**Kick-off: hospital delivery robot**

Nurses and porters spend much of a shift carrying medicines, samples and linen between wards. We need a robot that staff load in the pharmacy or store, that drives itself to the ward, and that opens only for an authorised person there. We plan to build 300 a year.

**Load and room**
- 200 kg of goods in all: 80 kg at the bottom and 60 kg on each of two levels above
- At least 220 litres of closed cargo room
- A 4 litre spill stays inside while the robot stands level

**Size**
- At most 600 mm wide, 950 mm long and 1600 mm high
- At most 175 kg empty
- It turns round within a circle of 1.1 m, for lifts and corridor ends

**Driving**
- 1.2 m/s on the level
- Fully laden up and down 5 degree ramps, including their ends
- From full speed, laden, on a dry level floor, it stops within 1.5 m of a stop command, even if the drives fail to brake
- It sees people and obstacles all round. Staff can stop it by hand from the loading side and from behind.

**Energy**
- 24 V system, 7 hours at an average of 135 W
- It docks nose first, by itself, at our installed charging stations. These have two sprung contacts, one above the other, centred 86 and 136 mm above the floor. The upper one is positive. They give 29.4 V and 15 A.

**When things go wrong**
- Without power the cargo stays locked, but a key holder can open it.
- One person can free a dead robot and push it away with both hands.
- It never drives off with its cargo room open.

**Environment**
- Indoors, on smooth floors, wiped daily with disinfectant, and knocked by beds and trolleys

Processes and suppliers are open.

# The design

**What the brief means in loads**

I budget 145 kg empty but size the running gear for 155 kg, so 355 kg laden, or 3483 N. On 5 degrees the slope takes 3483 x sin 5° = 304 N.

**Getting grip from a load that varies by 200 kg**

1. **Two driven wheels in the middle, four casters at the corners.** The robot then turns about its own centre. A steered axle on the same 670 mm wheelbase, at 60 degrees of lock, would sweep a circle of almost 2 m.

2. **The drive wheels are sprung; the casters carry the body.** With six rigid wheels, the middle pair would hang 297 x 373 / 670 x tan 5° = 14.5 mm clear at a ramp's foot. With all casters swung outward it would be 16.3 mm. Each drive wheel therefore sits on a 200 mm arm that swings 5.5 degrees each way, or 19.2 mm. Padded stops end both movements.

3. **Spring force.** The spring is 122 mm free and 98 mm fitted. At 26 N/mm it gives about 630 N, 120 mm ahead of the pivot. The arm's hole under it is 22 mm wide; at 20 mm it would touch the rebound sleeve at full swing. With the drive's own weight, each wheel presses on the floor with about 465 N at any payload. Empty, the casters keep 145 x 9.81 - 930 = 492 N.

4. **Casters.** On an uneven floor a diagonal pair can carry nearly everything. With the goods centred that is (3483 - 930) / 2 = 1277 N each, or 130 kg. I buy 100 mm casters rated at 150 kg.

**Drive modules that leave room for the battery**

5. **Right-angle gearboxes.** Motor, brake and encoder are 145 mm long, but only 118 mm lie between an arm and the centre line. Inline motors would collide. Turned forward, they free the rear bay for the battery.

6. **Torque.** Rolling resistance, at 3 % of the casters' load, adds 77 N to the slope's 304 N. Each wheel pushes 190 N, which is 190 x 0.08 = 15.2 N m. The 0.95 N m motor through 20:1 gives 17 N m after losses, with a 37 N m peak at the servo drive's 40 A; the gearbox is rated at 44 N m. At 3500 rpm the 160 mm wheel would run at 1.47 m/s; the safety controller stops the robot above 1.26 m/s.

7. **The axle has its own bearings.** If both arms reach their stops and carry the whole robot, with the goods 121 mm to one side, one wheel takes 1962 x 336 / 430 + 1521 / 2 = 2294 N. The outer 6204 bearing then sees 2294 x 50 / 22 = 5210 N, under its static rating of about 6.5 kN. In a sideways skid at a friction of 0.6 it would see 2294 x (50 + 0.6 x 80) / 22 = 10.2 kN, so the bearings must be larger or stand farther apart. The 20 mm C45 axle sees 2294 x 28 / 785 = 82 MPa, and 222 MPa in the skid; it yields above 300 MPa. An Oldham coupling passes the torque and lets the shafts lie 0.5 mm out of line. The arm is milled from 6061 aluminium; gearbox and bearing housing centre in one bore.

**A cargo room that opens beside a docked robot**

8. **Doors on the left side.** The nose faces the station when docked. One door would swing 638 mm into the corridor; two leaves are 317 mm wide each. The front leaf laps behind the rear one, so the rear opens first.

9. **Tube frame with thin linings.** Steel tubes, 25 x 25 and 50 x 25 mm with 2 mm walls, carry the load, and 1 mm stainless sheet lines the walls and takes the shelves' load down to the floor tubes. The frame is welded to within 1 mm, so the lining's holes float 1.5 mm each way. Shelves are 2 mm stainless pans. Taking only a 2 x 24 mm strip of the front rim for half of 60 kg, the stress is 22 000 / 192 = 115 MPa. With the 60 kg packed toward one front corner it is 37 500 / 192 = 195 MPa. The steel yields at about 210 MPa, and the sheet and hem left out of the sum help.

10. **Spills.** A removable floor tub wipes the walls and the doors with a rubber lip. A gasketed lid closes the electronics bay below.

11. **Locks.** Motor-drawn bolts stay thrown without power and sit on the fixed ceiling, so no cable crosses a door hinge. Bolt switches and door contacts must all be closed before the robot drives. A key cylinder at the rear pulls both bolts by wire.

**Stopping, and moving a dead robot**

12. **Sensing and stops.** Two 270 degree scanners at opposite corners cover the full circle. One stop button is on the roof toward the doors, one at the rear.

13. **Brakes.** Spring brakes give 1.5 x 20 = 30 N m per wheel. The safety controller cuts their current after 0.8 s at most, whatever the drives do.

14. **Release.** A knob sunk in the rear pulls both brake levers. Its 12 mm crank pulls 12.4 mm over 120 degrees, where a lever needs 56 x sin 12° = 11.6 mm. It rests past dead centre, so both hands are free.

**Energy**

15. One 25.2 V, 50 Ah pack holds 1260 Wh; 7 h x 135 W uses 945 Wh. The charging bars feed it through a diode, so they are dead off the station.

**Making 300 a year**

- Large shells: vacuum-formed ABS, with opal PC for the light diffuser, routed to outline. Injection tools for covers over 900 mm high don't suit this volume. Forming asks for draft and generous corners. Both cabinet ends share one tool.
- Chassis, brackets, doors and linings: laser-cut sheet, bent where needed. Tabs in slots locate the welded chassis.
- Cabinet frame: sawn tube, welded, with flush rivet nuts because a 2 mm wall holds no thread.
- Axles, pins and housings: turned. Arms: milled. Tyres: rubber moulded on aluminium hubs.
- Bought: motors, gearboxes, casters, battery, scanners, locks, hinges, computer and displays.

**Cables**

- Motor leads run forward in free loops and rise through a slot in the chassis plate.
- The trunk leaves the bay through its end walls and climbs behind the end covers.

**Assembly and service**

1. Weld and coat both frames.
2. Fit the drive modules, draw in their springs with the rebound screws, and bolt on the casters.
3. Fit battery, charging panel and fan, then lower in the equipped electronics tray.
4. Add diffuser, lip and deck, with isolator and brake release.
5. Build the cabinet aside, lower it onto two dowels and fix it with six M8 screws.
6. Fit scanners, bay lid, floor, end covers, locks and roof, then tub, shelves, doors and chassis covers.

The battery slides out to the rear once the rear chassis cover is off.

**Check against the brief**

Three changes named below, stronger casters, stronger axle bearings and a lower cabinet on a wider, ballasted chassis, aren't in the model that follows yet, and all hold up its release.

- Width: met, 542 mm over the door pulls. Height: met, 1433 mm.
- Length: met, 846 mm with the casters swung outward at both ends.
- Turning circle: met, about 930 mm with a caster swung straight out.
- Mass: 145 kg budgeted, perhaps 155 kg; met either way, to be weighed.
- Payload: missed by the casters when the goods lie to one side. The calculation holds for axle shafts and shelves, and for the casters with the goods centred; the axle bearings must be strengthened against a sideways skid. Goods packed into one quarter of the room lie 121 mm to one side and 151 mm to one end. With the casters swung toward the other end and only three touching, one takes 1962 x 524 / 670 from the goods and 590 x 373 / 670 from the robot, together 1863 N or 190 kg, and it is rated at 150 kg. Braking can tip all of that side's load onto it; with the casters swung toward the other side that is 1962 x 331 / 344 + 590 x 210 / 344 = 2248 N or 229 kg. It needs casters rated at 250 kg or more. These may be taller as well as wider, so the height of their saddles and the room round their wheels have to be worked out. The whole is to be load tested.
- Cargo room: met, 604 x 485 x 868 mm = 254 litres before tub and shelves. Less their full depth, 28 and 2 x 25 mm, it is 231 litres.
- Speed: met by calculation, with 1.47 m/s available at 24 V; to be tested with the pack nearly empty, at about 21 V. In proportion, 1.47 x 21 / 24 = 1.29 m/s is left, where a 3000 rpm winding would leave 1.10 m/s. The 3500 rpm winding draws more current: 348 W at 80 % efficiency take 348 / (24 x 0.8) = 18 A, and the servo drives give 20 A.
- Ramp: torque met by calculation. Wheel travel is met: with all four casters swung outward it takes 746 / 4 x tan 5° = 16.3 mm, and the arms give 200 x sin 5.5° = 19.2 mm. At 4.5 degrees they would give only 15.7 mm. Swung fully down, the motors stay 10 mm above the line on which the casters stand; reversing at a ramp's end is to be tested. Drive force eases the arms by 60 / 200 of itself, so on the slope the tyres need a friction of 190 / (465 - 57) = 0.47, and slightly more just past its foot, where the springs have eased. To be tested, above all on wet floors; if they slip, the springs must press harder, and tipping be worked out again.
- Stopping: at a friction of 0.6, braking presses each wheel down with 465 / (1 - 0.6 x 60 / 200) = 567 N, which gives 2 x 0.6 x 567 / 355 = 1.9 m/s². The stop then takes 1.2 x 0.8 + 1.2² / (2 x 1.9) = 1.34 m. That leaves only 0.13 s for relays and brakes to act; to be tested, and the 0.8 s shortened if that is too little.
- Running time: met by calculation, using 75 % of the pack.
- Station: contact heights met, with bars centred at 86 and 136 mm; polarity met, the upper bar being positive; its 20 A fuse suits the 15 A; docking by itself is to be tested.
- Spill: the tub's capacity is met, about 5 litres standing level. What splashes on the doors would run down ahead of the tub, so its rubber lip reaches the doors too, cut out round the strip behind their gap. In rubber of 3 N/mm² it buckles at about 77 N along a door. That puts 77 x 147 / 262 = 43 N on the bolt. The gaskets add 10 N, and at the rear door another 20 x 298 / 262 = 23 N; at a friction of 0.3 these 76 N take 23 N of the lock's 40 N. Beside the strip a gap of 2.5 mm stays open. Whether drops pass there, and whether the bolts run freely, is to be tested. On a 5 degree ramp the tub holds far less.
- All-round sensing, hand stops, locking, key opening, door interlock and brake release: provided; to be tested.
- Disinfectant and knocks: to be tested. Some disinfectants crack stressed ABS and PC, so the buyer must name those in use.
- Volume: the processes are chosen for 300 a year, about six a week; suppliers' capacity is to be confirmed. Not costed.

**Weak spots**

- Empty, with the casters swung inward, a sideways push at 1.3 m begins to lift one side at (1422 x 0.134 - 465 x 0.349 + 465 x 0.081) / 1.3 = 51 N. The springs then ease; I estimate overturning at about 150 N, to be tested. A person leaning on it can push harder. The brief leaves 58 mm of width and 20 kg; casters 29 mm farther out on each side and 20 kg of low ballast would add only ((1422 - 930) x 0.029 + 196 x 0.163) / 1.3 = 36 N. So the cabinet must become lower as well, which its spare room and the added width allow. How low is to be worked out, and mass, ramp and stopping worked out again with the ballast, which alone uses up the 20 kg.
- The lip is one piece round the chassis, so the cabinet must be hoisted to change it.
- A rear caster that trails inward must be rolled straight before the battery comes out.

design.py (build123d, millimetres) builds the pieces and their assembly, and ends with product, the parts list, where each made piece names the folder of its shop programs. Its other words: bodies: what moves as one, the first standing still; joins: how the copies of a body hold; joints: a tree, each at 0 in the pose drawn; stops: copies that meet at the end of a range; couples: gears, screws, belts and cables; followers: pushed along until they touch; rolls: how it runs on the floor; springs: their two ends; cables: drawn only; order: each copy with the way it comes from, and how far; show: about six seconds of the product at work; along: threaded on before the wire is fixed; carries: the load of its use; yearly: how many are made in a year; spec: the ratings, loads, sizes and flows of such a product; drives: what moves each axis; tools: tool points with their payload; tolerances: datums, sizes and fits that matter, by piece. Part 1 of 6:

FILE: design.py
"""Hospital delivery robot: a locked two-door cabinet on a differential-drive chassis. The front is -y, the doors are on +x."""
import math
from functools import cache

from build123d import *


# ================================================================ sizes
# ---- skin; its pieces are cut from common bodies and share their origin, on the floor under the middle of the robot
BOND = 0.15  # adhesive tape under an overlaid cover
SEAM = 1
BODY_X, BODY_Y, BODY_R = 270, 372, 50  # half width, half length and corner of the cabinet
SKIN_Z0, SHOULDER = 378, 1305
SEAM_Y = 325  # where the end covers meet the sides
END_WALL, END_DRAFT = 4, 3
FLARE_Z, FLARE_Y, FLARE_BLEND = 478, 390, 100  # the end covers swell out toward the lip
FACE_X, FACE_Z0, FACE_R, FACE_T, MASK_T = 218, 912, 34, 2, 1
REBATE, REBATE_LAP, FACE_BRIDGE = 2, 14, 35
EYE_X, EYE_Z, EYE_R, EYE_BORE = 118, 1114, 49, 36
EYE_SHIFT = (2, -3)  # the ring thins toward its lower end
EYE_FROM, EYE_TO, EYE_T = -112, 180, 0.2
CAMERA_W, CAMERA_H, CAMERA_Z = 114, 31, 580
BAND_Z, BAND_X0, BAND_X1, BAND_R, BAND_WALL = 443, 263, 236, 25, 1.5
ACCENT_Z, ACCENT_H, ACCENT_BAR, ACCENT_WALL = 628, 296, 228, 1.5  # middle, tip to tip, straight part
ACCENT_TURN, ACCENT_HALF, ACCENT_W = 28, 19, 19  # its middle round the corner in degrees, half its chord, width of the bar
CAP_X, CAP_Y, CAP_R, CAP_EDGE, CAP_WALL = 218, 332, 18, 8, 2.7
CAP_HOLE, CAP_STOP_HOLE = (370, 380, 25), 34  # the cap backs the roof round the stop button
ROOF_Z0, ROOF_Y0, ROOF_Y1, ROOF_WALL = 1318, 272, 312, 2.5
RIDGE_X, RIDGE_Y, RIDGE_Z, CONSOLE_R = 95, 138, 1433, 8
CONSOLE_FOOT, CONSOLE_X, CONSOLE_Y = 1340, 216, 158  # the console's facets, carried on to a level under the roof
CONSOLE_HIP_X, CONSOLE_BACK_X, CONSOLE_BACK_Y = -60, -168, 105
LIP_X, LIP_Y, LIP_R, LIP_EDGE, LIP_WALL = 245, 384, 46, 7, 2.6
PATCH_W, PATCH_T, PATCH_Z = 62, 2, 316
SPY_X, SPY_Z, SPY_D, SPY_HOLE = 60, 334, 18, 18.5
DOME_X, DOME_Y, DOME_D, DOME_H = -60, -360, 34, 9  # the microphone under the lip
GLOW_X, GLOW_Y, GLOW_DRAFT, GLOW_R, GLOW_WALL, GLOW_EDGE = 192, 342, 5, 20, 2.5, 5.5  # the light wall stands behind the scanners' centres
WELL = (312, 652, 30)  # the opening in lip and diffuser that the riser stands in
SCANNER_X, SCANNER_Y, SCANNER_D, SCANNER_Z, SCANNER_H, SCANNER_HEAD, SCANNER_ROOM = 197, 346, 56, 218, 85, 42, 35
SCANNER_HOLE = SCANNER_D + 3
BASE_X, BASE_Y, BASE_R, BASE_Z, BASE_T = 242, 392, 45, 215, 3  # chassis covers
ARCH_Z = 120  # caster cut-outs
TOOTH_X0, TOOTH_X1, TOOTH_Z, TOOTH_GAP_X, TOOTH_GAP_Z = 66, 134, 42, 58, 60
SKIRT_Y0, SKIRT_Y1, SKIRT_Z = 195, 246, 54
SKIRT_CORNER = 1  # blunts a side cover's four corners
TRIM_Y0, TRIM_Y1, TRIM_Z0, TRIM_Z1, TRIM_T = 138, 166, 175, 207, 1.5
SONAR_D, SONAR_PITCH, SONAR_X, SONAR_Z, SONAR_Y, SONAR_SIDE_Z = 16, 27, 104, 161, 250, 170
BAR_W, BAR_H, BAR_PITCH, DOCK_Z, DOCK_PITCH, DOCK_D = 84, 19, 50, 111, 32, 10

# ---- chassis frame
THICK, HEAVY, STOUT, MEDIUM, LIGHT, THIN = 8, 6, 4, 3, 2, 1.5  # sheet gauges
CLEAR = {3: 3.4, 4: 4.5, 5: 5.5, 6: 6.6, 8: 9}  # clearance holes; a hole of a whole thread size is tapped
PLATE_X, PLATE_Y, PLATE_R, PLATE_Z = 234, 385, 38, 200
UNDER = PLATE_Z - HEAVY
PLATE_WINDOW, PLATE_WINDOW_Y = (170, 200, 15), 155
PLATE_SLOT, LANE_Y = (220, 34, 10), 312  # cables climb here, outside the bulkheads
TAB_W, TAB_H, TAB_PLAY = 30, 5, 0.25  # tabs in slots locate what is welded to the plate
RISER_X, RISER_Y, RISER_FLANGE, DECK_Z = 150, 290, 32, 380
RISER_TOP, RISER_TAB_Y = DECK_Z - THICK, 260
RISER_WINDOW = (200, 90, 15)
BULKHEAD_Y, BULKHEAD_H, BULKHEAD_TAB_Z = RISER_Y, 165, 120
PORT, PORT_X, PORT_Z = (76, 56, 10), 92, 270  # cable windows in the bulkheads
DECK_X, DECK_HATCH = 192, (236, 560, 10)  # the electronics tray lifts out through the hatch
DECK_SCREW_X, DECK_SCREW_YS, DECK_SINK = 131, (-230, 0, 230), 13.5
LID, LID_SCREW_YS, LID_GASKET_T, LID_SQUEEZE = (282, 598, 12), (-270, -90, 90, 270), 2, 0.3  # shuts the hatch against spills
BEARER_X, MOUNT_YS, DOWEL_D, DOWEL_HOLE, DOWEL_Y = 170, (-270, 0, 270), 8, 7.98, 135
POST_X, POST_YS, POST_H = 170, (-240, 0, 240), 60  # standoffs under diffuser and lip
LIP_Z0 = PLATE_Z + POST_H + GLOW_WALL
LUG_W, LUG_H, LUG_X, LUG_Y, LUG_Z = 40, 50, 172, 190, 165  # the chassis covers are screwed to welded lugs from outside
SKIRT_LUG_H, SKIRT_LUG_Y, SKIRT_LUG_Z = 124, 110, 90  # a long lug ahead of each drive wheel and one behind it keep the side cover off the tyre
EAR_X0, EAR_X1, EAR_Y0, EAR_Y1 = 100, 160, 331, 372  # a scanner's bracket seats on an ear of the deck
EAR_SCREWS, EAR_PINS = [(108, -339), (108, -364), (147, -351.5)], [(128, -339), (128, -364)]
EAR_PIN_D, EAR_PIN_HOLE, EAR_PIN_CLEAR, DOWEL_L = 5, 4.98, 5.1, 16
SCANNER_PCD, SCANNER_SEAT, SCANNER_WEB_X, SCANNER_PLUG = 40, 24, 165, 13
LIGHT_X, LIGHT_Y, LIGHT_LONG, LIGHT_SHORT = 208, 358, 540, 280

# ---- casters
CASTER_X, CASTER_Y = 172, 335
CASTER_D, CASTER_W, CASTER_H, CASTER_TRAIL = 100, 32, 128, 38
CASTER_PLATE, CASTER_HOLES, CASTER_SHEET, CASTER_RACE, CASTER_FORK = (85, 100), (60, 80), 2.5, 64, 44  # standard top plate 100 x 85 for four M8
CASTER_PLATE_T, CASTER_PLATE_R, CASTER_RACE_H, CASTER_BOLT = 3, 7.5, 10, 10
SADDLE_W, SADDLE_L, SADDLE_LEG, SADDLE_R = 108, CASTER_PLATE[1], 40, 12  # carries a caster
RIB_X, RIB_END, RIB_Y1, RIB_TIP, RIB_TAB_YS, RIB_HOLE = 160, 365, -100, 15, (-CASTER_Y, -150), 22  # ties each saddle back under its riser

TRACK, WHEEL_D, WHEEL_W, RIM_D, TREAD_R = 430, 160, 40, 140, 4
AXLE_Z = WHEEL_D / 2
WHEEL_X0 = (TRACK - WHEEL_W) / 2
DISH_D, DISH, HUB_HOLE, HUB_PCD = 120, 7, 24, 80
# The body stands on its four casters. Each drive wheel leads on an arm that a spring presses down, with 465 N at the floor whatever the load
ARM_X0, ARM_T, ARM_HUB_R, ARM_EYE_R = 118, 40, 43, 20
ARM_L, ARM_DROP, SWING = 200, 20, 5.5  # the pivot lies behind and under the axle; the wheel moves 19.2 each way, and the ends of a 5 degree ramp take up to 16.3
ARM_X, PIVOT_Z = ARM_X0 + ARM_T / 2, AXLE_Z - ARM_DROP
ARM_TOP, ARM_BACK, ARM_BELLY, ARM_R = 52, 20, -13, 10  # over the axle: the head's top, and both edges of the shank
ARM_CROWN, ARM_CHIN, ARM_SHANK = 40, 25, (56, 112)  # behind the axle: where the head ends above and below, and the straight part of the shank
SPRING_Y, SPRING_D, SPRING_WIRE, SPRING_COILS, SPRING_FREE = 80, 33, 5, 11, 122  # 26 N/mm: 630 N as fitted, 330 to 930 over the swing
SPRING_SEAT_D, SPRING_SEAT, SPRING_HOLE = 35, 4, 22  # the hole clears the rebound sleeve over the whole swing
SPRING_L = UNDER - AXLE_Z - ARM_BACK + SPRING_SEAT
GUIDE_D, GUIDE_TIP, GUIDE_SEAT, GUIDE_L, GUIDE_TAP, GUIDE_DRILL = 20, 14, 10, 84, 22, 27  # the post in the spring tapers, as the arm's seat moves on an arc
REBOUND_SLEEVE, REBOUND_D = (12, 9, 60.9), 28  # a long screw draws the spring in, and its padded washer ends the wheel's fall
GEAR_SINK, GEAR_SINK_D, ARM_TAP, ARM_DRILL = 12, 9.5, 12, 16
FLANGE_SQ, PILOT_D, PILOT_L, FLANGE_PCD, SHAFT_D, SHAFT_L, SHAFT_KEY = 60, 50, 3, 70, 14, 30, 5  # 60 mm servo flange
GEAR_RATIO, GEAR_BACK, GEAR_IN = 20, 76, 70  # motor axis behind the output flange, motor flange ahead of the axle
STATOR_L, BRAKE_L, ENCODER_L = 85, 35, 25
BEARING_D, BEARING_OD, BEARING_W, SPACER_L = 20, 47, 14, 8  # 6204-2RS
BEARING_SPAN = 2 * BEARING_W + SPACER_L
HOUSING_D, HOUSING_L, HOUSING_FLANGE, HOUSING_FLANGE_T, SPIGOT_L, HOUSING_LIP = 58, 42, 84, 8, 4, 41
RING_GROOVE, RING_SLOT, RING_T = 49.5, 1.85, 1.75  # DIN 472 47
COUPLING_D, COUPLING_SLOT, COUPLING_DEEP, COUPLING_FIT, COUPLING_GAP = 38, 10, 5, 0.05, 0.2  # Oldham coupling: it lets gearbox shaft and axle lie 0.5 out of line
COUPLING_AT, COUPLING_L, COUPLING_KEY_TO, DISC_D, DISC_BORE = PILOT_L + 1, 20, 9.3, COUPLING_D - 1, 20
SHOULDER_D, SHOULDER_L, AXLE_HEAD = 26, 1, 9.5
DISC_T = ARM_T - AXLE_HEAD - COUPLING_AT - COUPLING_L - 2 * COUPLING_GAP
TONGUE_T, TONGUE_H = COUPLING_SLOT - COUPLING_FIT, COUPLING_DEEP - COUPLING_GAP
DISC_L = DISC_T + 2 * TONGUE_H
AXLE_L, AXLE_TAP, AXLE_DRILL = 69, 16, 21
KEY, KEY_L, KEY_T1, KEY_T2, KEY_AT = 6, 20, 3.5, 2.8, 56  # DIN 6885
END_WASHER_D = 32
PIN_D, PIN_HEAD_D, PIN_HEAD_L, PIN_L, PIN_GROOVE, PIN_SLOT = 16, 22, 4, 59, 15.2, 1.1  # groove to DIN 471 16
BUSH_OD, BUSH_L, BUSH_FLANGE, BUSH_T, ARM_PLAY = 18, 17, 24, 1, 0.4
FIT = 0.03  # comes off a shaft that slides in its bore
EDGE = 0.5  # lead-in chamfers
CHEEK_W = 80
CHEEK_GAP = ARM_T / 2 + BUSH_T + ARM_PLAY
STOP_D, STOP_L, STOP_PILOT, PAD_T = 24, 36.2, 10, 5  # a padded post over the axle ends the wheel's rise

BATTERY, BATTERY_Y, BATTERY_HANDLE = (190, 240, 130), 168, (124, 44, 12)
CRADLE_X, CRADLE_Z, CRADLE_Y0, CRADLE_Y1 = 100, 58, 45, 277  # the pack has 3 mm under the plate, so it cannot tip as it slides out
CRADLE_FLANGE, CRADLE_GAP, CRADLE_SCREW_X, CRADLE_SCREW_YS = 117, 100, 109, (100, 268)
TONGUE_W, TONGUE_Z, BATTERY_SCREW_X, BATTERY_SCREW_Z = 130, 38, 45, 46  # the pack's flange stops on the cradle's tongue
NOSE_Y, NOSE_W, NOSE_Z0, NOSE_LEG, NOSE_WINDOW, NOSE_SCREW_X, NOSE_SCREW_Y = 370, 100, 62, 34, (66, 74, 6), 30, 348
BLOCK, BLOCK_SCREW_X = (100, 84, 8), 40
BAR_T, BAR_EDGE, BAR_SCREW_X, BAR_TAP, BAR_DRILL, DOCK_SCREW_X = 15, 1, 22, 9, 12, 18
TERMINAL, TERMINAL_HOLE = (10, 5.5, 16), 10.5  # a copper sleeve leads from each bar through the block to its cable's lug
ISOLATOR_Y, ISOLATOR_Z, ISOLATOR_W, ISOLATOR_SCREW_Y = 356, 318, 66, 339
ISOLATOR_D, ISOLATOR_BODY, ISOLATOR_OUT, ISOLATOR_HOLE = 40, 50, 26, 50  # its knob lies sunk behind a hole in the rear of the lip
HANDLE_X = 175  # so does the brakes' release, on a like bracket
KNOB_XS = (0, HANDLE_X)

# ---- the brakes' release, with z = 0 on its bracket's face. A crank pulls both wires and stops past its dead centre, where the brakes' springs keep it
KNOB_HUB, KNOB_H, KNOB_WING, KNOB_BORE, KNOB_DEEP = (18, 14), 18, 9, 8, 12
KNOB_PIN, KNOB_PIN_Z = (2.5, 16, 0.5), 6  # ISO 8752: diameter, length, wall
KNOB_Z = ISOLATOR_OUT - KNOB_H
HANDLE_PLATE, HANDLE_DROP, HANDLE_T, HANDLE_BACK = (96, 66, 10), 5, 16, 55
HANDLE_Z = -MEDIUM - HANDLE_T
SPINDLE_D, SPINDLE_END, SPINDLE_PLAY = 12, KNOB_DEEP - 1, 0.2
CRANK_D, CRANK_T, CRANK_R, CRANK_REST, HANDLE_SWING = 38, 10, 12, 38, 120
CRANK_Z = HANDLE_Z - SPINDLE_PLAY - CRANK_T
CRANK_PIN, CRANK_PIN_HEAD, CRANK_PIN_NECK, CRANK_PIN_THREAD, CRANK_PIN_KEY = (6, 20), (10, 4.5), (3.9, 2.4), 9.5, (3, 2.4)  # ISO 7379, M5
CRANK_STOP_D, CRANK_SLOT, CRANK_SLOT_DEEP = 5, 6, 7  # a dowel opposite the crank pin meets the ends of a slot in the body
CAM_TURN, CAM_R, CAM_DEEP = 30, 12, 2.5  # at rest the switch's roller lies in a hollow of the crank's rim
CONTACT_TAP, CONTACT_DRILL, CONTACT_SWING = 7, 9, 10.5
CONTACT_PLACE = (33.4, -6.7)  # of the switch: from the spindle, along the hollow's middle and across it
OUTLET_TURN, OUTLET_FLAT, OUTLET_SHIFT, OUTLET_POST, OUTLET_ZS = -45, 48, 4, (8, 14, 1), (-48, -36)

# ---- its microswitch
CONTACT_HX = -8.6  # lever's hinge along x
CONTACT_HY = 7.6  # lever's hinge above the mounting holes
CONTACT_REACH = 16  # lever's length from its hinge
CONTACT_LIFT = 12.5  # lever's slope at rest
CONTACT_WIDE = 3.6  # lever width
CONTACT_ROLLER = 4.8  # roller diameter, 0 for a plain lever
CONTACT_RISE = 3.4  # roller's axis above the lever
CONTACT_L = 19.8  # case length
CONTACT_H = 10.2  # case height
CONTACT_T = 6.4  # case thickness
CONTACT_BELOW = 2.9  # mounting holes above the case's foot
CONTACT_PITCH = 9.5  # between the mounting holes
CONTACT_HOLE = 2.35  # mounting hole
CONTACT_PX = -2.5  # plunger from the middle, along x
CONTACT_PD = 2  # plunger diameter
CONTACT_TX = [-8, 0.8, 8]  # terminals along x
CONTACT_TERM_W = 2.8  # terminal width
CONTACT_TERM_L = 7.5  # terminal length
CONTACT_TERM_T = 0.5  # terminal thickness
CONTACT_EYE = 1.2  # hole in the terminal, 0 for none

# ---- electronics
TRAY_X, TRAY_Y0, TRAY_Y1, TRAY_LIFT = 116, -275, 255, 8
TRAY_Z = PLATE_Z + TRAY_LIFT + MEDIUM
TRAY_SCREWS = [(s * 105, y) for y in (-264, -135, 244) for s in (-1, 1)]
EAR_T = 2
# units on the tray: body (x, y, z), and the fixing holes in their feet
DRIVE, DRIVE_HOLES = (70, 118, 34), [(0, -66), (0, 66)]
RELAY, RELAY_HOLES = (76, 59, 64), [(-45, 0), (45, 0)]
BRAKE_RELAY = (76, 26, 40)
SWITCH, SWITCH_HOLES = (76, 55, 26), [(-45, 0), (45, 0)]
COMPUTER, COMPUTER_HOLES = (120, 116, 50), [(x, y) for x in (-45, 45) for y in (-65, 65)]
CONTACTOR, CONTACTOR_HOLES = (38, 38, 52), [(-26, 0), (26, 0)]
FUSE, FUSE_HOLES = (56, 24, 22), [(-35, 0), (35, 0)]
BUSBAR, BUSBAR_HOLES = (64, 22, 22), [(-39, 0), (39, 0)]
CONVERTER, CONVERTER_HOLES = (34, 110, 50), [(0, -62), (0, 62)]
RESISTOR, RESISTOR_HOLES = (32, 16, 14), [(-23, 0), (23, 0)]
DRIVES_AT, RELAY_AT, BRAKE_RELAY_AT, SWITCH_AT, COMPUTER_AT = [(58, -195), (-58, -195)], (-58, -80), (58, -107), (62, -64), (-50, 25)
CONTACTORS_AT, CONVERTER_AT, RESISTOR_AT = [(-1, 228), (-66, 228)], (0, -195), (66, 240)  # main and drive contactor
FUSE_AT, BRANCH_AT, LOGIC_FUSE_AT, DIODE_AT, BUSBAR_AT = (73, 211), (66, 181), (66, 155), (66, 128), (66, 102)
BOARD_T, BOARD_R, BOARD_POST, BOARD_INSET = 1.6, 3, 12, 5
POWER_BOARD, POWER_AT = (120, 84), (-50, 150)
CONTROL_BOARD, CONTROL_AT = (90, 116), (66, 25)
LOCK_BOARD, LOCK_AT = (70, 100), (40, 0)
POWER_PLUGS = {"supply": (-40, 34), "computer": (-42, -35), "safety": (-27, -35), "controller": (-9, -35), "trunk": (10, -35), "display": (27, -35), "switch": (42, -35), "fan": (42, 35)}
CONTROL_PLUGS = {"supply": (-24, 51), "lights": (22, 51), "battery": (38, 30), "rear sonar": (38, 10), "front sonar": (38, -10), "trunk": (38, -30),
                 "drives": (22, -51), "dock": (0, -51), "safety": (-22, -51), "computer": (-38, -25)}
LOCK_PLUGS = {"supply": (-14, -43), "bus": (12, -43), "front lock": (28, -25), "rear lock": (28, 25), "reader": (10, 43), "screen": (-14, 43), "modem": (-28, 20)}
FAN_S, FAN_T, FAN_PITCH, FAN_BORE, FAN_Z = 80, 25, 71.5, 76, 316

# ---- cabinet
TUBE, TUBE_WALL, TUBE_R, DOOR_POST = 25, 2, 3, 50
RIVET_D, RIVET_HEAD, RIVET_L, RIVET_NECK = 6, 7.6, 8, 3  # M4 rivet nuts as set, flush: a 2 mm wall holds no thread
SLEEVE, SLEEVE_HOLE = (8, 5.6, TUBE), 10.5  # keeps a cover screw from crushing its rail, and floats 1.5 each way with it
FLOAT_HOLE = 7  # an M4 screw with a large washer floats 1.5 each way: the frame is welded to within 1
FRAME_X0, FRAME_X1, FRAME_Y, FRAME_Z1 = -264, 249, 328, 1302
ROOM_X0, ROOM_Y = FRAME_X0 + TUBE, FRAME_Y - TUBE
FRAME_H, FRAME_Z = FRAME_Z1 - DECK_Z, (FRAME_Z1 + DECK_Z) / 2
CROSS_L, CROSS_X = FRAME_X1 - DOOR_POST - ROOM_X0, (FRAME_X1 - DOOR_POST + ROOM_X0) / 2
RAIL_ZS = (DECK_Z + TUBE / 2, 520, 860, FRAME_Z1 - TUBE / 2)
RAIL_SCREW_YS, CROSS_SCREW_X, BOSS_X, FLOOR_SCREW_Y = (-240, -90, 90, 240), 50, 170, 200
FLOOR_Z, CEILING_Z = DECK_Z + TUBE, FRAME_Z1 - TUBE
LINER_T, LINER_H, LINER_GAP = 1, 866, 3  # the liner's halves seat on their own rails; the gap between them takes up the frame's error, and is filled with silicone
BACK_POST, BACK_SCREW_Y, BACK_SCREW_ZS = 50, 13, (480, 740, 1020, 1240)  # both halves are screwed to a post behind that gap
LINER_FLANGE, LINER_FLANGE_YS, RELIEF = 18, (38, 294), 2  # stiffens the back wall's upper and lower edge
HEM_LEG, JAMB_X, JAMB_Z = 4, 245, 440  # a hem's leg in thicknesses; where the liner's hem begins, over the tub
FLOOR_BACK, FLOOR_SINK = ROOM_X0 + 3, 9.1
TUB_X0, TUB_X1, TUB_Y, TUB_H = ROOM_X0 + 5, 240, 298, 26  # it holds 5 litres
TUB_WALL, TUB_RIM, TUB_DRAFT, TUB_R, TUB_EDGE = 2.6, 16, 5, 25, 8
TUB_SEAL_T, TUB_SEAL_LAP, TUB_SEAL_PRESS = 2, 9, 0.5
SHELF_ZS, SHELF_L, SHELF_FLANGE, SHELF_HOOK, SHELF_LIP, SHELF_RAIL = (680, 965), 464, 25, 5, 24, 20
SKIN_FLANGE, SKIN_PAD, SKIN_PLAY = 28, (6, 18, 860), 1.5  # the play under the upper flange is shimmed
BOSS_D, INSERT_L, BOSS_DEEP, BOSS_SEAT_D, BOSS_SEAT = 20, 8, 13, 20.2, 0.5  # each boss is bonded into a routed seat
BOSS_L, ROOF_BOSS_L, ROOF_BOSS_AT = BODY_Y - END_WALL - FRAME_Y + BOSS_SEAT, 70.5, (150, 285)
CAP_Z = CEILING_Z + ROOF_BOSS_L - BOSS_SEAT + CAP_WALL
ROOF_Z = CAP_Z + BOND + ROOF_WALL
SPINE_W, VESA, CAMERA_SCREW_X = 170, 100, 45
DISPLAY, IMAGE, IMAGE_SINK, SPEAKER = (360, 215, 37), (344, 194), 0.5, (120, 120, 34)  # a 15.6 inch screen
DOOR_W, DOOR_H, DOOR_T, DOOR_GAP, DOOR_OPEN = 317, 925, 18, 2, 105  # as far as the hinges open
DOOR_X, DOOR_Y = BODY_X - DOOR_T, DOOR_GAP + DOOR_W / 2
DOOR_GLUE_GAP, DOOR_EDGE_GAP = 1, 0.25  # round the liner's rims, where it takes up paint and the bends' error and is filled with adhesive; at its plain edge
LAP_Y, LAP_L, LAP_STEP, LAP_JOGGLE, LAP_SCREW_Y, LAP_SCREW_ZS = 24, 860, 3.5, (-6, 4), 16, (-390, -130, 130, 390)  # the front door's strip laps behind the rear door
LAP_NOTCH_Y, LAP_NOTCH = 8, 20  # lets the rear door's strike pass
LAP_GASKET, LAP_GASKET_Y, LAP_FREE = (5, 8, LAP_L - LAP_NOTCH), 14, 30  # it puts 20 N on the rear door, which has to open so many degrees first
HINGE_ZS, CUP_D, CUP_DEEP, CUP_IN, CUP_SCREWS, CUP_SCREW_IN = (-360, 0, 360), 35, 11.5, 4.5, 48, 10.5  # 35 mm cup hinge; "in" is from the liner's face
HINGE_BACK, HINGE_SCREWS, HINGE_PIN = 39.5, 32, (-8.6, -10.2)
HINGE_Y = ROOM_Y - LINER_T
PULL, PULL_DEEP, PULL_LIP, PULL_WALL, PULL_IN = (52, 110, 8), 15.5, 16, 1.5, 50  # the fingers hook behind its lip
GASKET = (5, 10, 596)  # soft open-cell foam of 3 kPa, squeezed 30 to 40 %: it puts 10 N on a bolt
LOCK, LOCK_X, LOCK_Y, BOLT_D, BOLT_OUT, BOLT_THROW, LOCK_SCREWS = (44, 64, 40), 200, 50, 12, 15, 10, 46
STRIKE_W, STRIKE_Z, STRIKE_LEG, STRIKE_SCREWS, STRIKE_SCREW_DROP = 50, 1268, 46, 30, 18
RAMP_FROM, RAMP_L, RAMP_ANGLE = 17, 20, 30  # the strike lifts a thrown bolt as the door is pushed shut
GUARD_D, GUARD_BORE, GUARD_DEEP, GUARD_L = 22, 19, 5, 6.5  # a cup under the strike shuts the bolt's tip in
REED, REED_AT, REED_HOLE, MAGNET, MAGNET_Z = (56, 18, 8), (212, 130), 16, (6, 12, 30), 1267
MODEM, MODEM_AT, MODEM_SCREWS = (80, 110, 28), (-100, 0), 80
SLOPE = math.degrees(math.atan2(RIDGE_Z - CONSOLE_R - CONSOLE_FOOT, CONSOLE_X - RIDGE_X))
SCREEN, SCREEN_BODY, SCREEN_AT = (112, 190, 4), (80, 158, 22), (68, -36)  # down the slope from the ridge, along y
SCREEN_TAPE_T, SCREEN_TAPE_W = 1, 10
READER, READER_AT, PICKUP_AT = (66, 54, 7), (90, 100), (30, 100)
PANEL_HOLE, ROOF_STOP_AT = 22.3, (140, 225)  # 22 mm operators
KEY_NOTCH = (3.2, 14.6)  # keeps a cylinder from turning: width, and reach from the hole's middle
PANEL, PANEL_Z, PANEL_SCREWS, PANEL_WINDOW = (134, 76), 1236, (154, 52), (126, 56, 8)  # a panel on the rear spine shows through the cover, which so carries no lead
PANEL_XS, SPINE_WINDOW = (40, -6, -44), (124, 48, 6)  # on it: stop button, key switch, key release of the locks
GRILLE_W, AIR_OUTLET_Z = 5, 982

UP, DOWN, ON_EDGE = (Align.CENTER, Align.CENTER, Align.MIN), (Align.CENTER, Align.CENTER, Align.MAX), (Align.CENTER, Align.MIN)
BOTH = (-1, 1)


def tan(degrees):
    return math.tan(math.radians(degrees))


def at_angle(r, degrees):
    return Vector(r * math.cos(math.radians(degrees)), r * math.sin(math.radians(degrees)))


def front(y):
    """The upright plane y ahead of the middle, seen from the front."""
    return Plane.XZ.offset(y)


def mirrored(half):
    """The corners of an outline that is symmetric about its second axis."""
    return [*half, *((-u, v) for u, v in reversed(half))]


def folded(path, t, r):
    """The section of a sheet of thickness t that follows the middle line path, bent to an inner radius r."""
    path = [Vector(p) for p in path]
    ways = [(b - a).normalized() for a, b in zip(path, path[1:])]
    pairs = list(zip([ways[0], *ways], [*ways, ways[-1]]))
    mitres = [Vector(-a.Y - b.Y, a.X + b.X) * (t / 2 / (1 + a.dot(b))) for a, b in pairs]
    corners = [p - m for p, m in zip(path, mitres)] + [p + m for p, m in zip(path, mitres)][::-1]
    with BuildSketch() as section:
        Polygon(*corners, align=None)
        for p, m, (a, b) in list(zip(path, mitres, pairs))[1:-1]:
            inward = m if a.cross(b).Z > 0 else -m
            fillet(section.vertices().sort_by_distance(p - inward)[0], r + t)
            fillet(section.vertices().sort_by_distance(p + inward)[0], r)
    return section.sketch


def hem(end, heading, side, t):
    """The section of an open hem at the end of a sheet's middle line, turned back to the left (side 1) or the right (-1) round a radius of one thickness."""
    with BuildSketch() as section:
        with Locations((0, side * 1.5 * t)):
            Circle(2 * t)
            Circle(t, mode=Mode.SUBTRACT)
        split(bisect_by=Plane.YZ)
        with Locations((0, side * 3 * t)):
            Rectangle(HEM_LEG * t, t, align=(Align.MAX, Align.CENTER))
    return Pos(*end) * Rot(0, 0, heading) * section.sketch


def tangent(point, centre, r, side):
    """Where a line from a point touches a circle; side 1 lies anticlockwise from the point."""
    reach = Vector(point) - Vector(centre)
    touch = Vector(centre) + at_angle(r, math.degrees(math.atan2(reach.Y, reach.X) + side * math.acos(r / reach.length)))
    return touch.X, touch.Y


def turned(*corners):
    """The half section of a round piece from its corners (diameter, z), ready to revolve about z."""
    with BuildSketch(Plane.XZ) as section:
        Polygon(*[(d / 2, z) for d, z in corners], align=None)
    return section.sketch


def drill_point(d):
    return d / 2 / tan(59)


# ================================================================ skin
@cache
def end_body(inset=0.0):
    """One end of the cabinet as a solid, or what lies inset inside it."""
    low, high, back = SKIN_Z0 - 30, SHOULDER + 30, SEAM_Y - 15
    lean = (FLARE_Y - BODY_Y) / (FLARE_Z - SKIN_Z0)
    knee = FLARE_Z - inset * (math.hypot(1, lean) - 1) / lean
    side = BODY_X - inset
    with BuildPart() as body:
        with BuildSketch(Plane.YZ) as profile:
            Polygon((inset - BODY_Y - (knee - low) * lean, low), (-back, low), (-back, high), (inset - BODY_Y, high), (inset - BODY_Y, knee), align=None)
            fillet(profile.vertices().sort_by_distance((-BODY_Y, FLARE_Z, 0))[0], FLARE_BLEND + inset)
        extrude(amount=2 * BODY_X, both=True)
        with BuildSketch():
            Polygon(*mirrored([(side - (y - SEAM_Y) * tan(END_DRAFT), -y) for y in (2 * BODY_Y, 0)]), align=None)
        extrude(amount=2 * SHOULDER, mode=Mode.INTERSECT)
        fillet([e for e in body.edges() if abs(e.center().X) > 1 and max(v.Y for v in e.vertices()) < -SEAM_Y], BODY_R - inset)
    return body.part


def face_outline(grow=0.0, top=SHOULDER):
    with BuildSketch() as outline:
        with Locations((0, FACE_Z0 - grow)):
            Rectangle(2 * (FACE_X + grow), top - FACE_Z0 + grow, align=ON_EDGE)
        fillet(outline.vertices().group_by(Axis.Y)[0], FACE_R + grow)
    return outline.sketch


def face_opening():
    with BuildSketch() as outline:
        with Locations((0, FACE_Z0 + REBATE_LAP)):
            RectangleRounded(2 * (FACE_X - REBATE_LAP), SHOULDER - FACE_BRIDGE - FACE_Z0 - REBATE_LAP, FACE_R - REBATE_LAP, align=ON_EDGE)
    return outline.sketch


def camera_slot():
    with BuildSketch() as outline:
        with Locations((0, CAMERA_Z)):
            SlotOverall(CAMERA_W + 2 * SEAM, CAMERA_H + 2 * SEAM)
    return outline.sketch


def boss_seats(side):
    """Where the bosses stand in the front (side 1) or the rear cover (-1), seen from outside."""
    return [(side * x, z) for x, z in BOSSES_AT]


def end_shell(side):
    with BuildPart() as shell:
        add(end_body())
        add(end_body(END_WALL), mode=Mode.SUBTRACT)
        with BuildSketch(front(SEAM_Y)):
            with Locations((0, SKIN_Z0)):
                Rectangle(3 * BODY_X, SHOULDER - SKIN_Z0, align=ON_EDGE)
        extrude(amount=BODY_Y, mode=Mode.INTERSECT)
        extrude(front(SEAM_Y) * camera_slot(), amount=BODY_Y, mode=Mode.SUBTRACT)
        extrude(front(FRAME_Y) * holes(boss_seats(side), BOSS_SEAT_D), amount=BOSS_L, mode=Mode.SUBTRACT)
    return shell.part


@cache
def make_end_cover():
    with BuildPart() as cover:
        add(end_shell(1))
        extrude(front(BODY_Y - REBATE) * face_outline(SEAM / 2, SHOULDER + 20), amount=2 * REBATE, mode=Mode.SUBTRACT)
        extrude(front(SEAM_Y) * face_opening(), amount=BODY_Y, mode=Mode.SUBTRACT)
    return cover.part


def grille_slots():
    """The middles and lengths of the slots for the loudspeaker and for the air from the fan."""
    return [((0, EYE_Z + 10 * k), 84) for k in range(-4, 5)] + [((120 * n, AIR_OUTLET_Z + 12 * k), 104) for n in (-1, 0, 1) for k in range(-4, 1)]


def panel_window():
    with BuildSketch() as outline:
        with Locations((0, PANEL_Z)):
            RectangleRounded(*PANEL_WINDOW)
    return outline.sketch


@cache
def make_rear_end_cover():
    with BuildPart() as cover:
        add(end_shell(-1))
        with BuildSketch(front(SEAM_Y)):
            add(panel_window())
            for middle, length in grille_slots():
                with Locations(middle):
                    SlotOverall(length, GRILLE_W)
        extrude(amount=BODY_Y, mode=Mode.SUBTRACT)
    return cover.part


@cache
def make_face_window():
    with BuildPart() as window:
        extrude(face_outline(), amount=FACE_T)
    return window.part


@cache
def make_face_mask():
    """Blacks out the window round the display's screen."""
    with BuildPart() as mask:
        with BuildSketch():
            add(face_outline())
            with Locations((0, EYE_Z)):
                RectangleRounded(*IMAGE, 2, mode=Mode.SUBTRACT)
        extrude(amount=MASK_T)
    return mask.part


def band_outline():
    with BuildSketch() as outline:
        Polygon(*mirrored([(BAND_X0, SKIN_Z0), (BAND_X1, BAND_Z)]), align=None)
        fillet(outline.vertices().group_by(Axis.Y)[-1], BAND_R)
    return outline.sketch


def overlay(body, outline, t):
    """A sheet of thickness t that lies on the body's front, within the outline as seen from ahead."""
    with BuildPart() as patch:
        add(body)
        extrude(Plane.XZ * outline, amount=2 * BODY_Y, dir=(0, -1, 0), mode=Mode.INTERSECT)
    skin = [f for f in patch.faces() if f.normal_at().Y < -0.1]
    return Part([Solid.thicken(Shell(skin), t)])


@cache
def make_band():
    return overlay(end_body(-BOND), band_outline(), BAND_WALL)


def accent_outline():
    bar, tip, edge = ACCENT_BAR / 2, ACCENT_H / 2, ACCENT_W - ACCENT_HALF
    half = [(-ACCENT_HALF, bar), (ACCENT_HALF - 3, tip), (ACCENT_HALF, tip), (edge, bar - 2)]
    with BuildSketch() as outline:
        Polygon(*half, *((x, -z) for x, z in reversed(half)), align=None)
        fillet([v for v in outline.vertices() if abs(v.Y) < bar + 1], 15)
    return outline.sketch


@cache
def make_accent():
    """Lies on a corner of the cabinet, whose axis is z."""
    with BuildPart() as corner:
        Cylinder(BODY_R + BOND, 2 * ACCENT_H)
    return overlay(corner.part, accent_outline(), ACCENT_WALL)


@cache
def cap_body(inset=0.0):
    rise = CAP_Z - SHOULDER
    lean_x, lean_y = (BODY_X - CAP_X) / rise, (BODY_Y - CAP_Y) / rise
    in_x, in_y = inset * math.hypot(1, lean_x), inset * math.hypot(1, lean_y)
    with BuildPart() as body:
        for up in (-10, rise - inset):
            with BuildSketch(Plane.XY.offset(SHOULDER + up)):
                RectangleRounded(2 * (BODY_X - lean_x * up - in_x), 2 * (BODY_Y - lean_y * up - in_y), BODY_R + (CAP_R - BODY_R) * up / rise - in_y)
        loft(ruled=True)
        fillet(body.edges().group_by(Axis.Z)[-1], CAP_EDGE - inset)
    return body.part


@cache
def make_cap():
    with BuildPart() as cap:
        add(cap_body())
        add(cap_body(CAP_WALL), mode=Mode.SUBTRACT)
        split(bisect_by=Plane.XY.offset(SHOULDER + SEAM / 2))
        with BuildSketch(Plane.XY.offset(SHOULDER)):
            RectangleRounded(*CAP_HOLE)
            with Locations(ROOF_STOP_AT):
                Circle(CAP_STOP_HOLE / 2)
        extrude(amount=RIDGE_Z, mode=Mode.SUBTRACT)
        extrude(Pos(Z=CEILING_Z) * holes(ROOF_BOSSES_AT, BOSS_SEAT_D), amount=ROOF_BOSS_L, mode=Mode.SUBTRACT)
    return cap.part


@cache
def roof_body(inset=0.0):
    """The saddle that lies over the cap, with the console on it."""
    over, lean = BOND + ROOF_WALL - inset, (BODY_X - CAP_X) / (CAP_Z - SHOULDER)
    edge = lambda z: (BODY_X - lean * (z - SHOULDER) + over * math.hypot(1, lean), z)
    feet = [(CONSOLE_X, CONSOLE_Y), (CONSOLE_HIP_X, CONSOLE_Y), (CONSOLE_BACK_X, CONSOLE_BACK_Y)]
    with BuildPart() as body:
        ConvexPolyhedron([(RIDGE_X, s * RIDGE_Y, RIDGE_Z - CONSOLE_R) for s in BOTH] + [(x, s * y, CONSOLE_FOOT) for x, y in feet for s in BOTH], align=None)
        offset(amount=CONSOLE_R - inset)
        with BuildSketch(Plane.XZ) as saddle:
            Polygon(*mirrored([edge(SHOULDER), edge(CAP_Z + over)]), align=None)
            fillet(saddle.vertices().group_by(Axis.Y)[-1], CAP_EDGE + over)
        extrude(amount=CAP_Y, both=True)
    return body.part


def on_console(down, y):
    """A place on the console's screen slope."""
    return Pos(RIDGE_X, y, RIDGE_Z - CONSOLE_R) * Rot(0, SLOPE, 0) * Pos(down, 0, CONSOLE_R)


def roof_outline():
    hem = BODY_X - (BODY_X - CAP_X) * (ROOF_Z0 - SHOULDER) / (CAP_Z - SHOULDER) + 2 * ROOF_WALL
    with BuildSketch() as outline:
        Polygon(*mirrored([(CAP_X, -ROOF_Y1), (hem, -ROOF_Y0), (hem, ROOF_Y0), (CAP_X, ROOF_Y1)]), align=None)
    return outline.sketch


def screen_opening():
    middle = (on_console(*SCREEN_AT) * Pos(0, 0, -ROOF_WALL / 2)).position
    with BuildSketch() as outline:
        with Locations((middle.X, middle.Y)):
            RectangleRounded((SCREEN_BODY[0] + 10) * math.cos(math.radians(SLOPE)), SCREEN_BODY[1] + 8, 6)
    return outline.sketch


@cache
def make_roof():
    with BuildPart() as roof:
        add(roof_body())
        add(roof_body(ROOF_WALL), mode=Mode.SUBTRACT)
        extrude(Pos(Z=ROOF_Z0) * roof_outline(), amount=RIDGE_Z, mode=Mode.INTERSECT)
        extrude(Pos(Z=ROOF_Z0) * screen_opening(), amount=RIDGE_Z, mode=Mode.SUBTRACT)
        with Locations(on_console(*READER_AT), on_console(*PICKUP_AT)):
            Hole(SPY_HOLE / 2, 2 * ROOF_WALL)
        with Locations((*ROOF_STOP_AT, ROOF_Z)):
            Hole(PANEL_HOLE / 2, 2 * ROOF_WALL)
    return roof.part


@cache
def lip_body(inset=0.0):
    with BuildPart() as body:
        for z in (LIP_Z0 + inset, SKIN_Z0 + 10):
            share = (z - LIP_Z0) / (SKIN_Z0 - LIP_Z0)
            half_x, half_y, r = (low + (high - low) * share - inset for low, high in ((LIP_X, BODY_X), (LIP_Y, FLARE_Y), (LIP_R, BODY_R)))
            with BuildSketch(Plane.XY.offset(z)):
                RectangleRounded(2 * half_x, 2 * half_y, r)
        loft(ruled=True)
        fillet(body.edges().group_by(Axis.Z)[0], LIP_EDGE - inset)
    return body.part


def on_lip(x, z):
    """A place on the lip's leaning front, with z pointing out of it."""
    lean = (FLARE_Y - LIP_Y) / (SKIN_Z0 - LIP_Z0)
    return Pos(x, -LIP_Y - lean * (z - LIP_Z0), z) * Rot(90 + math.degrees(math.atan(lean)), 0, 0)


SCANNERS_AT = [(s * SCANNER_X, -s * SCANNER_Y) for s in (1, -1)]
POSTS_AT = [(s * POST_X, y) for s in BOTH for y in POST_YS]
LIP_HOLES = SPY_AT, PATCH_AT, DOME_AT = on_lip(SPY_X, SPY_Z), on_lip(0, PATCH_Z), Pos(DOME_X, DOME_Y, LIP_Z0) * Rot(180, 0, 0)
KNOB_HOLES = [Rot(0, 0, 180) * on_lip(-x, ISOLATOR_Z) for x in KNOB_XS]


@cache
def make_lip():
    with BuildPart() as lip:
        add(lip_body())
        add(lip_body(LIP_WALL), mode=Mode.SUBTRACT)
        split(bisect_by=Plane.XY.offset(SKIN_Z0 - SEAM), keep=Keep.BOTTOM)
        with BuildSketch(Plane.XY.offset(LIP_Z0)):
            RectangleRounded(*WELL)
            with Locations(*SCANNERS_AT):
                Circle(SCANNER_HOLE / 2)
            with Locations(*POSTS_AT):
                Circle(CLEAR[5] / 2)
        extrude(amount=LIP_EDGE, both=True, mode=Mode.SUBTRACT)
        with Locations(*LIP_HOLES):
            Hole(SPY_HOLE / 2, 2 * LIP_WALL)
        with Locations(*KNOB_HOLES):
            Hole(ISOLATOR_HOLE / 2, 2 * LIP_WALL)
    return lip.part


@cache
def glow_body(inset=0.0):
    """The ledge of the lit slot and the wall that rises from it, cut back at the two scanners."""
    with BuildPart() as body:
        for z in (BASE_Z - inset, LIP_Z0 - inset):
            back = inset + (z - BASE_Z) * tan(GLOW_DRAFT)
            x, y = GLOW_X - back, GLOW_Y - back
            cut = x + y - SCANNER_X - SCANNER_Y + (SCANNER_ROOM + back) * math.sqrt(2)
            half = [(x - cut, -y), (x, cut - y), (x, y)]
            with BuildSketch(Plane.XY.offset(z)) as plan:
                Polygon(*half, *((-u, -v) for u, v in half), align=None)
                fillet(plan.vertices(), GLOW_R - back)
        loft(ruled=True)
        fillet(body.edges().group_by(Axis.Z)[-1], GLOW_EDGE - inset)
        with Locations((0, 0, BASE_Z - inset)):
            Box(2 * BASE_X + 40, 2 * BASE_Y + 40, 20, align=DOWN)
        fillet(body.faces().filter_by(Axis.Z).sort_by(Axis.Z)[1].inner_wires()[0].edges(), GLOW_EDGE - GLOW_WALL + inset)
    return body.part


def ledge_outline():
    inside = BASE_T + SEAM
    with BuildSketch() as outline:
        RectangleRounded(2 * (BASE_X - inside), 2 * (BASE_Y - inside), BASE_R - inside)
    return outline.sketch


@cache
def make_diffuser():
    with BuildPart() as diffuser:
        add(glow_body())
        add(glow_body(GLOW_WALL), mode=Mode.SUBTRACT)
        extrude(Pos(Z=BASE_Z - GLOW_WALL) * ledge_outline(), amount=POST_H, mode=Mode.INTERSECT)
        with BuildSketch(Plane.XY.offset(LIP_Z0)):
            RectangleRounded(*WELL)
            with Locations(*POSTS_AT):
                Circle(CLEAR[5] / 2)
        extrude(amount=-GLOW_WALL, mode=Mode.SUBTRACT)
    return diffuser.part


def nose_cover():
    """A chassis end cover with its caster arches and ultrasonic openings."""
    x, y = BASE_X - BASE_T / 2, BASE_Y - BASE_T / 2
    with BuildPart() as cover:
        extrude(folded([(-x, -SEAM_Y), (-x, -y), (x, -y), (x, -SEAM_Y)], BASE_T, BASE_R - BASE_T), amount=BASE_Z)
        with BuildSketch(Plane.XZ) as outline:
            Polygon(*mirrored([(TOOTH_GAP_X, TOOTH_GAP_Z), (TOOTH_X0 - 4, TOOTH_Z), (TOOTH_X0, TOOTH_Z), (TOOTH_X1, ARCH_Z), (BODY_X, ARCH_Z), (BODY_X, BASE_Z)]), align=None)
            fillet([v for v in outline.vertices() if abs(v.X) < BASE_X and v.Y > TOOTH_Z + 1], 5)
            with Locations((-SONAR_X, SONAR_Z), (SONAR_X, SONAR_Z)):
                with GridLocations(SONAR_PITCH, 0, 2, 1):
                    Circle(SONAR_D / 2 + 0.25, mode=Mode.SUBTRACT)
            add(holes(grid(pair(LUG_X), [LUG_Z]), CLEAR[5]), mode=Mode.SUBTRACT)
        extrude(amount=2 * BASE_Y, mode=Mode.INTERSECT)
    return cover.part


@cache
def make_front_cover():
    with BuildPart() as cover:
        add(nose_cover())
        with BuildSketch(Plane.XZ):
            with Locations((0, DOCK_Z)):
                with GridLocations(0, BAR_PITCH, 1, 2):
                    SlotOverall(BAR_W + 2 * SEAM, BAR_H + 2 * SEAM)
                with GridLocations(DOCK_PITCH, 0, 3, 1):
                    Circle(DOCK_D / 2 + SEAM)
        extrude(amount=2 * BASE_Y, mode=Mode.SUBTRACT)
    return cover.part


@cache
def make_rear_cover():
    return nose_cover()


@cache
def make_side_cover():
    end = SEAM_Y - SEAM
    with BuildPart() as cover:
        with BuildSketch() as outline:
            Polygon(*mirrored([(SKIRT_Y0, SKIRT_Z), (SKIRT_Y1, ARCH_Z), (end, ARCH_Z), (end, BASE_Z)]), align=None)
            fillet([v for v in outline.vertices() if abs(v.X) < end - 1], 5)
            fillet([v for v in outline.vertices() if abs(v.X) > end - 1], SKIRT_CORNER)
            with Locations((-SONAR_Y, SONAR_SIDE_Z), (SONAR_Y, SONAR_SIDE_Z)):
                with GridLocations(SONAR_PITCH, 0, 2, 1):
                    Circle(SONAR_D / 2 + 0.25, mode=Mode.SUBTRACT)
            add(holes(SIDE_SCREWS_AT, CLEAR[5]), mode=Mode.SUBTRACT)
        extrude(amount=BASE_T)
    return cover.part

@cache
def make_side_trim():
    with BuildPart() as trim:
        with BuildSketch() as outline:
            Polygon(*mirrored([(TRIM_Y0, TRIM_Z0), (TRIM_Y1, TRIM_Z1)]), align=None)
            fillet(outline.vertices(), 2)
        extrude(amount=TRIM_T)
    return trim.part


@cache
def make_side_skin():
    x, low, high = THIN / 2 - BODY_X, DECK_Z - THIN / 2, FRAME_Z1 + SKIN_PLAY + THIN / 2
    with BuildPart() as skin:
        extrude(Plane.XZ * folded([(SKIN_FLANGE - BODY_X, high), (x, high), (x, low), (SKIN_FLANGE - BODY_X, low)], THIN, THIN), amount=SEAM_Y - SEAM, both=True)
        with Locations(*[(FRAME_X0 + TUBE / 2, y, FRAME_Z) for y in RAIL_SCREW_YS]):
            Hole(CLEAR[5] / 2, FRAME_H)
    return skin.part


# ================================================================ chassis frame
def grid(xs, ys):
    return [(x, y) for x in xs for y in ys]


def pair(v):
    return (-v, v)


def shifted(centre, points):
    return [(centre[0] + x, centre[1] + y) for x, y in points]


def holes(points, d):
    """Round holes in a sketch."""
    with BuildSketch() as pattern:
        with Locations(*points):
            Circle(d / 2)
    return pattern.sketch


def corners_of(board):
    return grid(*(pair(side / 2 - BOARD_INSET) for side in board))


def half_turned(points):
    """Points at the front, and the same at the rear."""
    return [(s * x, s * y) for s in (1, -1) for x, y in points]


CHEEK_X, PIVOT_RIB_X = (ARM_X + k * (CHEEK_GAP + HEAVY / 2) for k in BOTH)
CHEEKS_AT, STOPS_AT, SPRINGS_AT = (grid((x, -x), [y]) for x, y in ((CHEEK_X, ARM_L), (ARM_X, 0), (ARM_X, SPRING_Y)))
PIVOT_RIB_TAB_YS = (ARM_L, CASTER_Y)
SADDLE_LEGS_AT = grid([s * CASTER_X + x for s in BOTH for x in pair((SADDLE_W - THICK) / 2)], pair(CASTER_Y))
SIDE_SCREWS_AT = grid(pair(LUG_Y), [LUG_Z]) + grid(pair(SKIRT_LUG_Y), [SKIRT_LUG_Z])
CRADLE_SCREWS_AT = grid(pair(CRADLE_SCREW_X), CRADLE_SCREW_YS)
NOSE_SCREWS_AT = grid(pair(NOSE_SCREW_X), [-NOSE_SCREW_Y])
ISOLATOR_SCREWS = grid(pair(NOSE_SCREW_X), [ISOLATOR_SCREW_Y])
ISOLATOR_SCREWS_AT = [p for x in KNOB_XS for p in shifted((x, 0), ISOLATOR_SCREWS)]
LID_SCREWS_AT = grid(pair(DECK_SCREW_X), LID_SCREW_YS)
DECK_SCREWS_AT = grid(pair(DECK_SCREW_X), DECK_SCREW_YS)
MOUNTS_AT = grid(pair(BEARER_X), MOUNT_YS)
DOWELS_AT = [(s * BEARER_X, -s * DOWEL_Y) for s in BOTH]
CLINCH_HOLE = {4: 5.4, 5: 6.4, 6: 8.7}
POST_HOLE = 4.2  # self-clinching M3 standoff
INSERT_D = 6  # M5 heat-set insert


@cache
def make_chassis_plate():
    with BuildPart() as plate:
        with BuildSketch():
            RectangleRounded(2 * PLATE_X, 2 * PLATE_Y, PLATE_R)
            with GridLocations(0, 2 * PLATE_WINDOW_Y, 1, 2):
                RectangleRounded(*PLATE_WINDOW, mode=Mode.SUBTRACT)
            with GridLocations(0, 2 * LANE_Y, 1, 2):
                RectangleRounded(*PLATE_SLOT, mode=Mode.SUBTRACT)
            with Locations(*CHEEKS_AT, *grid(pair(RIB_X), RIB_TAB_YS), *grid(pair(PIVOT_RIB_X), PIVOT_RIB_TAB_YS), *grid(pair(BASE_X - BASE_T - HEAVY / 2), [y for y, z in SIDE_SCREWS_AT])):
                Rectangle(HEAVY + TAB_PLAY, TAB_W + TAB_PLAY, mode=Mode.SUBTRACT)
            with Locations(*grid(pair(RISER_X - HEAVY / 2), pair(RISER_TAB_Y))):  # a riser's tab lies against the outer side, and a plug weld fills the rest
                Rectangle(HEAVY + TAB_PLAY, TAB_W + TAB_PLAY, mode=Mode.SUBTRACT)
            with Locations(*grid(pair(LUG_X), pair(BASE_Y - BASE_T - HEAVY / 2))):
                Rectangle(TAB_W + TAB_PLAY, HEAVY + TAB_PLAY, mode=Mode.SUBTRACT)
            with Locations(*SADDLE_LEGS_AT):
                Rectangle(THICK + 2 * TAB_PLAY, TAB_W + TAB_PLAY, mode=Mode.SUBTRACT)
            add(holes(STOPS_AT + SPRINGS_AT, STOP_PILOT + 0.3), mode=Mode.SUBTRACT)
            add(holes(POSTS_AT + TRAY_SCREWS, 4), mode=Mode.SUBTRACT)
            add(holes(CRADLE_SCREWS_AT + NOSE_SCREWS_AT, 6), mode=Mode.SUBTRACT)
        extrude(amount=HEAVY)
    return plate.part


@cache
def make_riser():
    """A side wall of the electronics bay, its outer face on x = 0."""
    height, middle = RISER_TOP - PLATE_Z, MEDIUM / 2
    with BuildPart() as riser:
        extrude(Plane.XZ * folded([(-middle, 0), (-middle, height - middle), (-RISER_FLANGE, height - middle)], MEDIUM, MEDIUM), amount=RISER_Y, both=True)
        with BuildSketch(Plane.YZ):
            with GridLocations(2 * RISER_TAB_Y, 0, 2, 1):
                Rectangle(TAB_W, 2 * TAB_H)
        extrude(amount=-MEDIUM)
        with BuildSketch(Plane.YZ):
            with Locations((0, height / 2)):
                with GridLocations(RISER_Y - 40, 0, 2, 1):
                    RectangleRounded(*RISER_WINDOW)
            with Locations(*grid(pair(RISER_Y), [BULKHEAD_TAB_Z])):  # for the bulkheads' tabs
                Rectangle(2 * MEDIUM, TAB_W + TAB_PLAY)
        extrude(amount=-MEDIUM, mode=Mode.SUBTRACT)
        with Locations(*[(DECK_SCREW_X - RISER_X, y, height) for y in DECK_SCREW_YS]):
            Hole(CLINCH_HOLE[6] / 2, MEDIUM)
    return riser.part


@cache
def make_bulkhead():
    with BuildPart() as bulkhead:
        with BuildSketch():
            Rectangle(2 * (RISER_X - MEDIUM), BULKHEAD_H, align=ON_EDGE)
            with Locations((0, BULKHEAD_TAB_Z)):
                Rectangle(2 * RISER_X, TAB_W)
            with Locations(*grid(pair(PORT_X), [PORT_Z - PLATE_Z])):
                RectangleRounded(*PORT, mode=Mode.SUBTRACT)
            with Locations((0, FAN_Z - PLATE_Z)):
                Circle(FAN_BORE / 2, mode=Mode.SUBTRACT)
                with GridLocations(FAN_PITCH, FAN_PITCH, 2, 2):
                    Circle(CLINCH_HOLE[4] / 2, mode=Mode.SUBTRACT)
        extrude(amount=MEDIUM)
    return bulkhead.part


DECK_THREADS = [(MOUNTS_AT, 8), (half_turned(EAR_SCREWS) + ISOLATOR_SCREWS_AT, 5), (LID_SCREWS_AT, 4)]
DECK_SEATS = [(DOWELS_AT, DOWEL_HOLE), (half_turned(EAR_PINS), EAR_PIN_HOLE)]  # reamed for a press fit


@cache
def make_deck():
    with BuildPart() as deck:
        with BuildSketch():
            RectangleRounded(2 * DECK_X, 2 * FRAME_Y, 15)
            with Locations(*half_turned([((EAR_X0 + EAR_X1) / 2, -FRAME_Y)])):
                RectangleRounded(EAR_X1 - EAR_X0, 2 * (EAR_Y1 - FRAME_Y), 4)
            with Locations(*grid(KNOB_XS, [FRAME_Y])):  # for the brackets of isolator and brake release
                RectangleRounded(NOSE_W, 2 * (ISOLATOR_Y - 2 * MEDIUM - FRAME_Y), 4)
            RectangleRounded(*DECK_HATCH, mode=Mode.SUBTRACT)
            for points, d in DECK_THREADS + DECK_SEATS:
                add(holes(points, d), mode=Mode.SUBTRACT)
        extrude(amount=-THICK)
        with Locations(*DECK_SCREWS_AT):
            CounterSinkHole(CLEAR[6] / 2, DECK_SINK / 2, counter_sink_angle=90)
    return deck.part
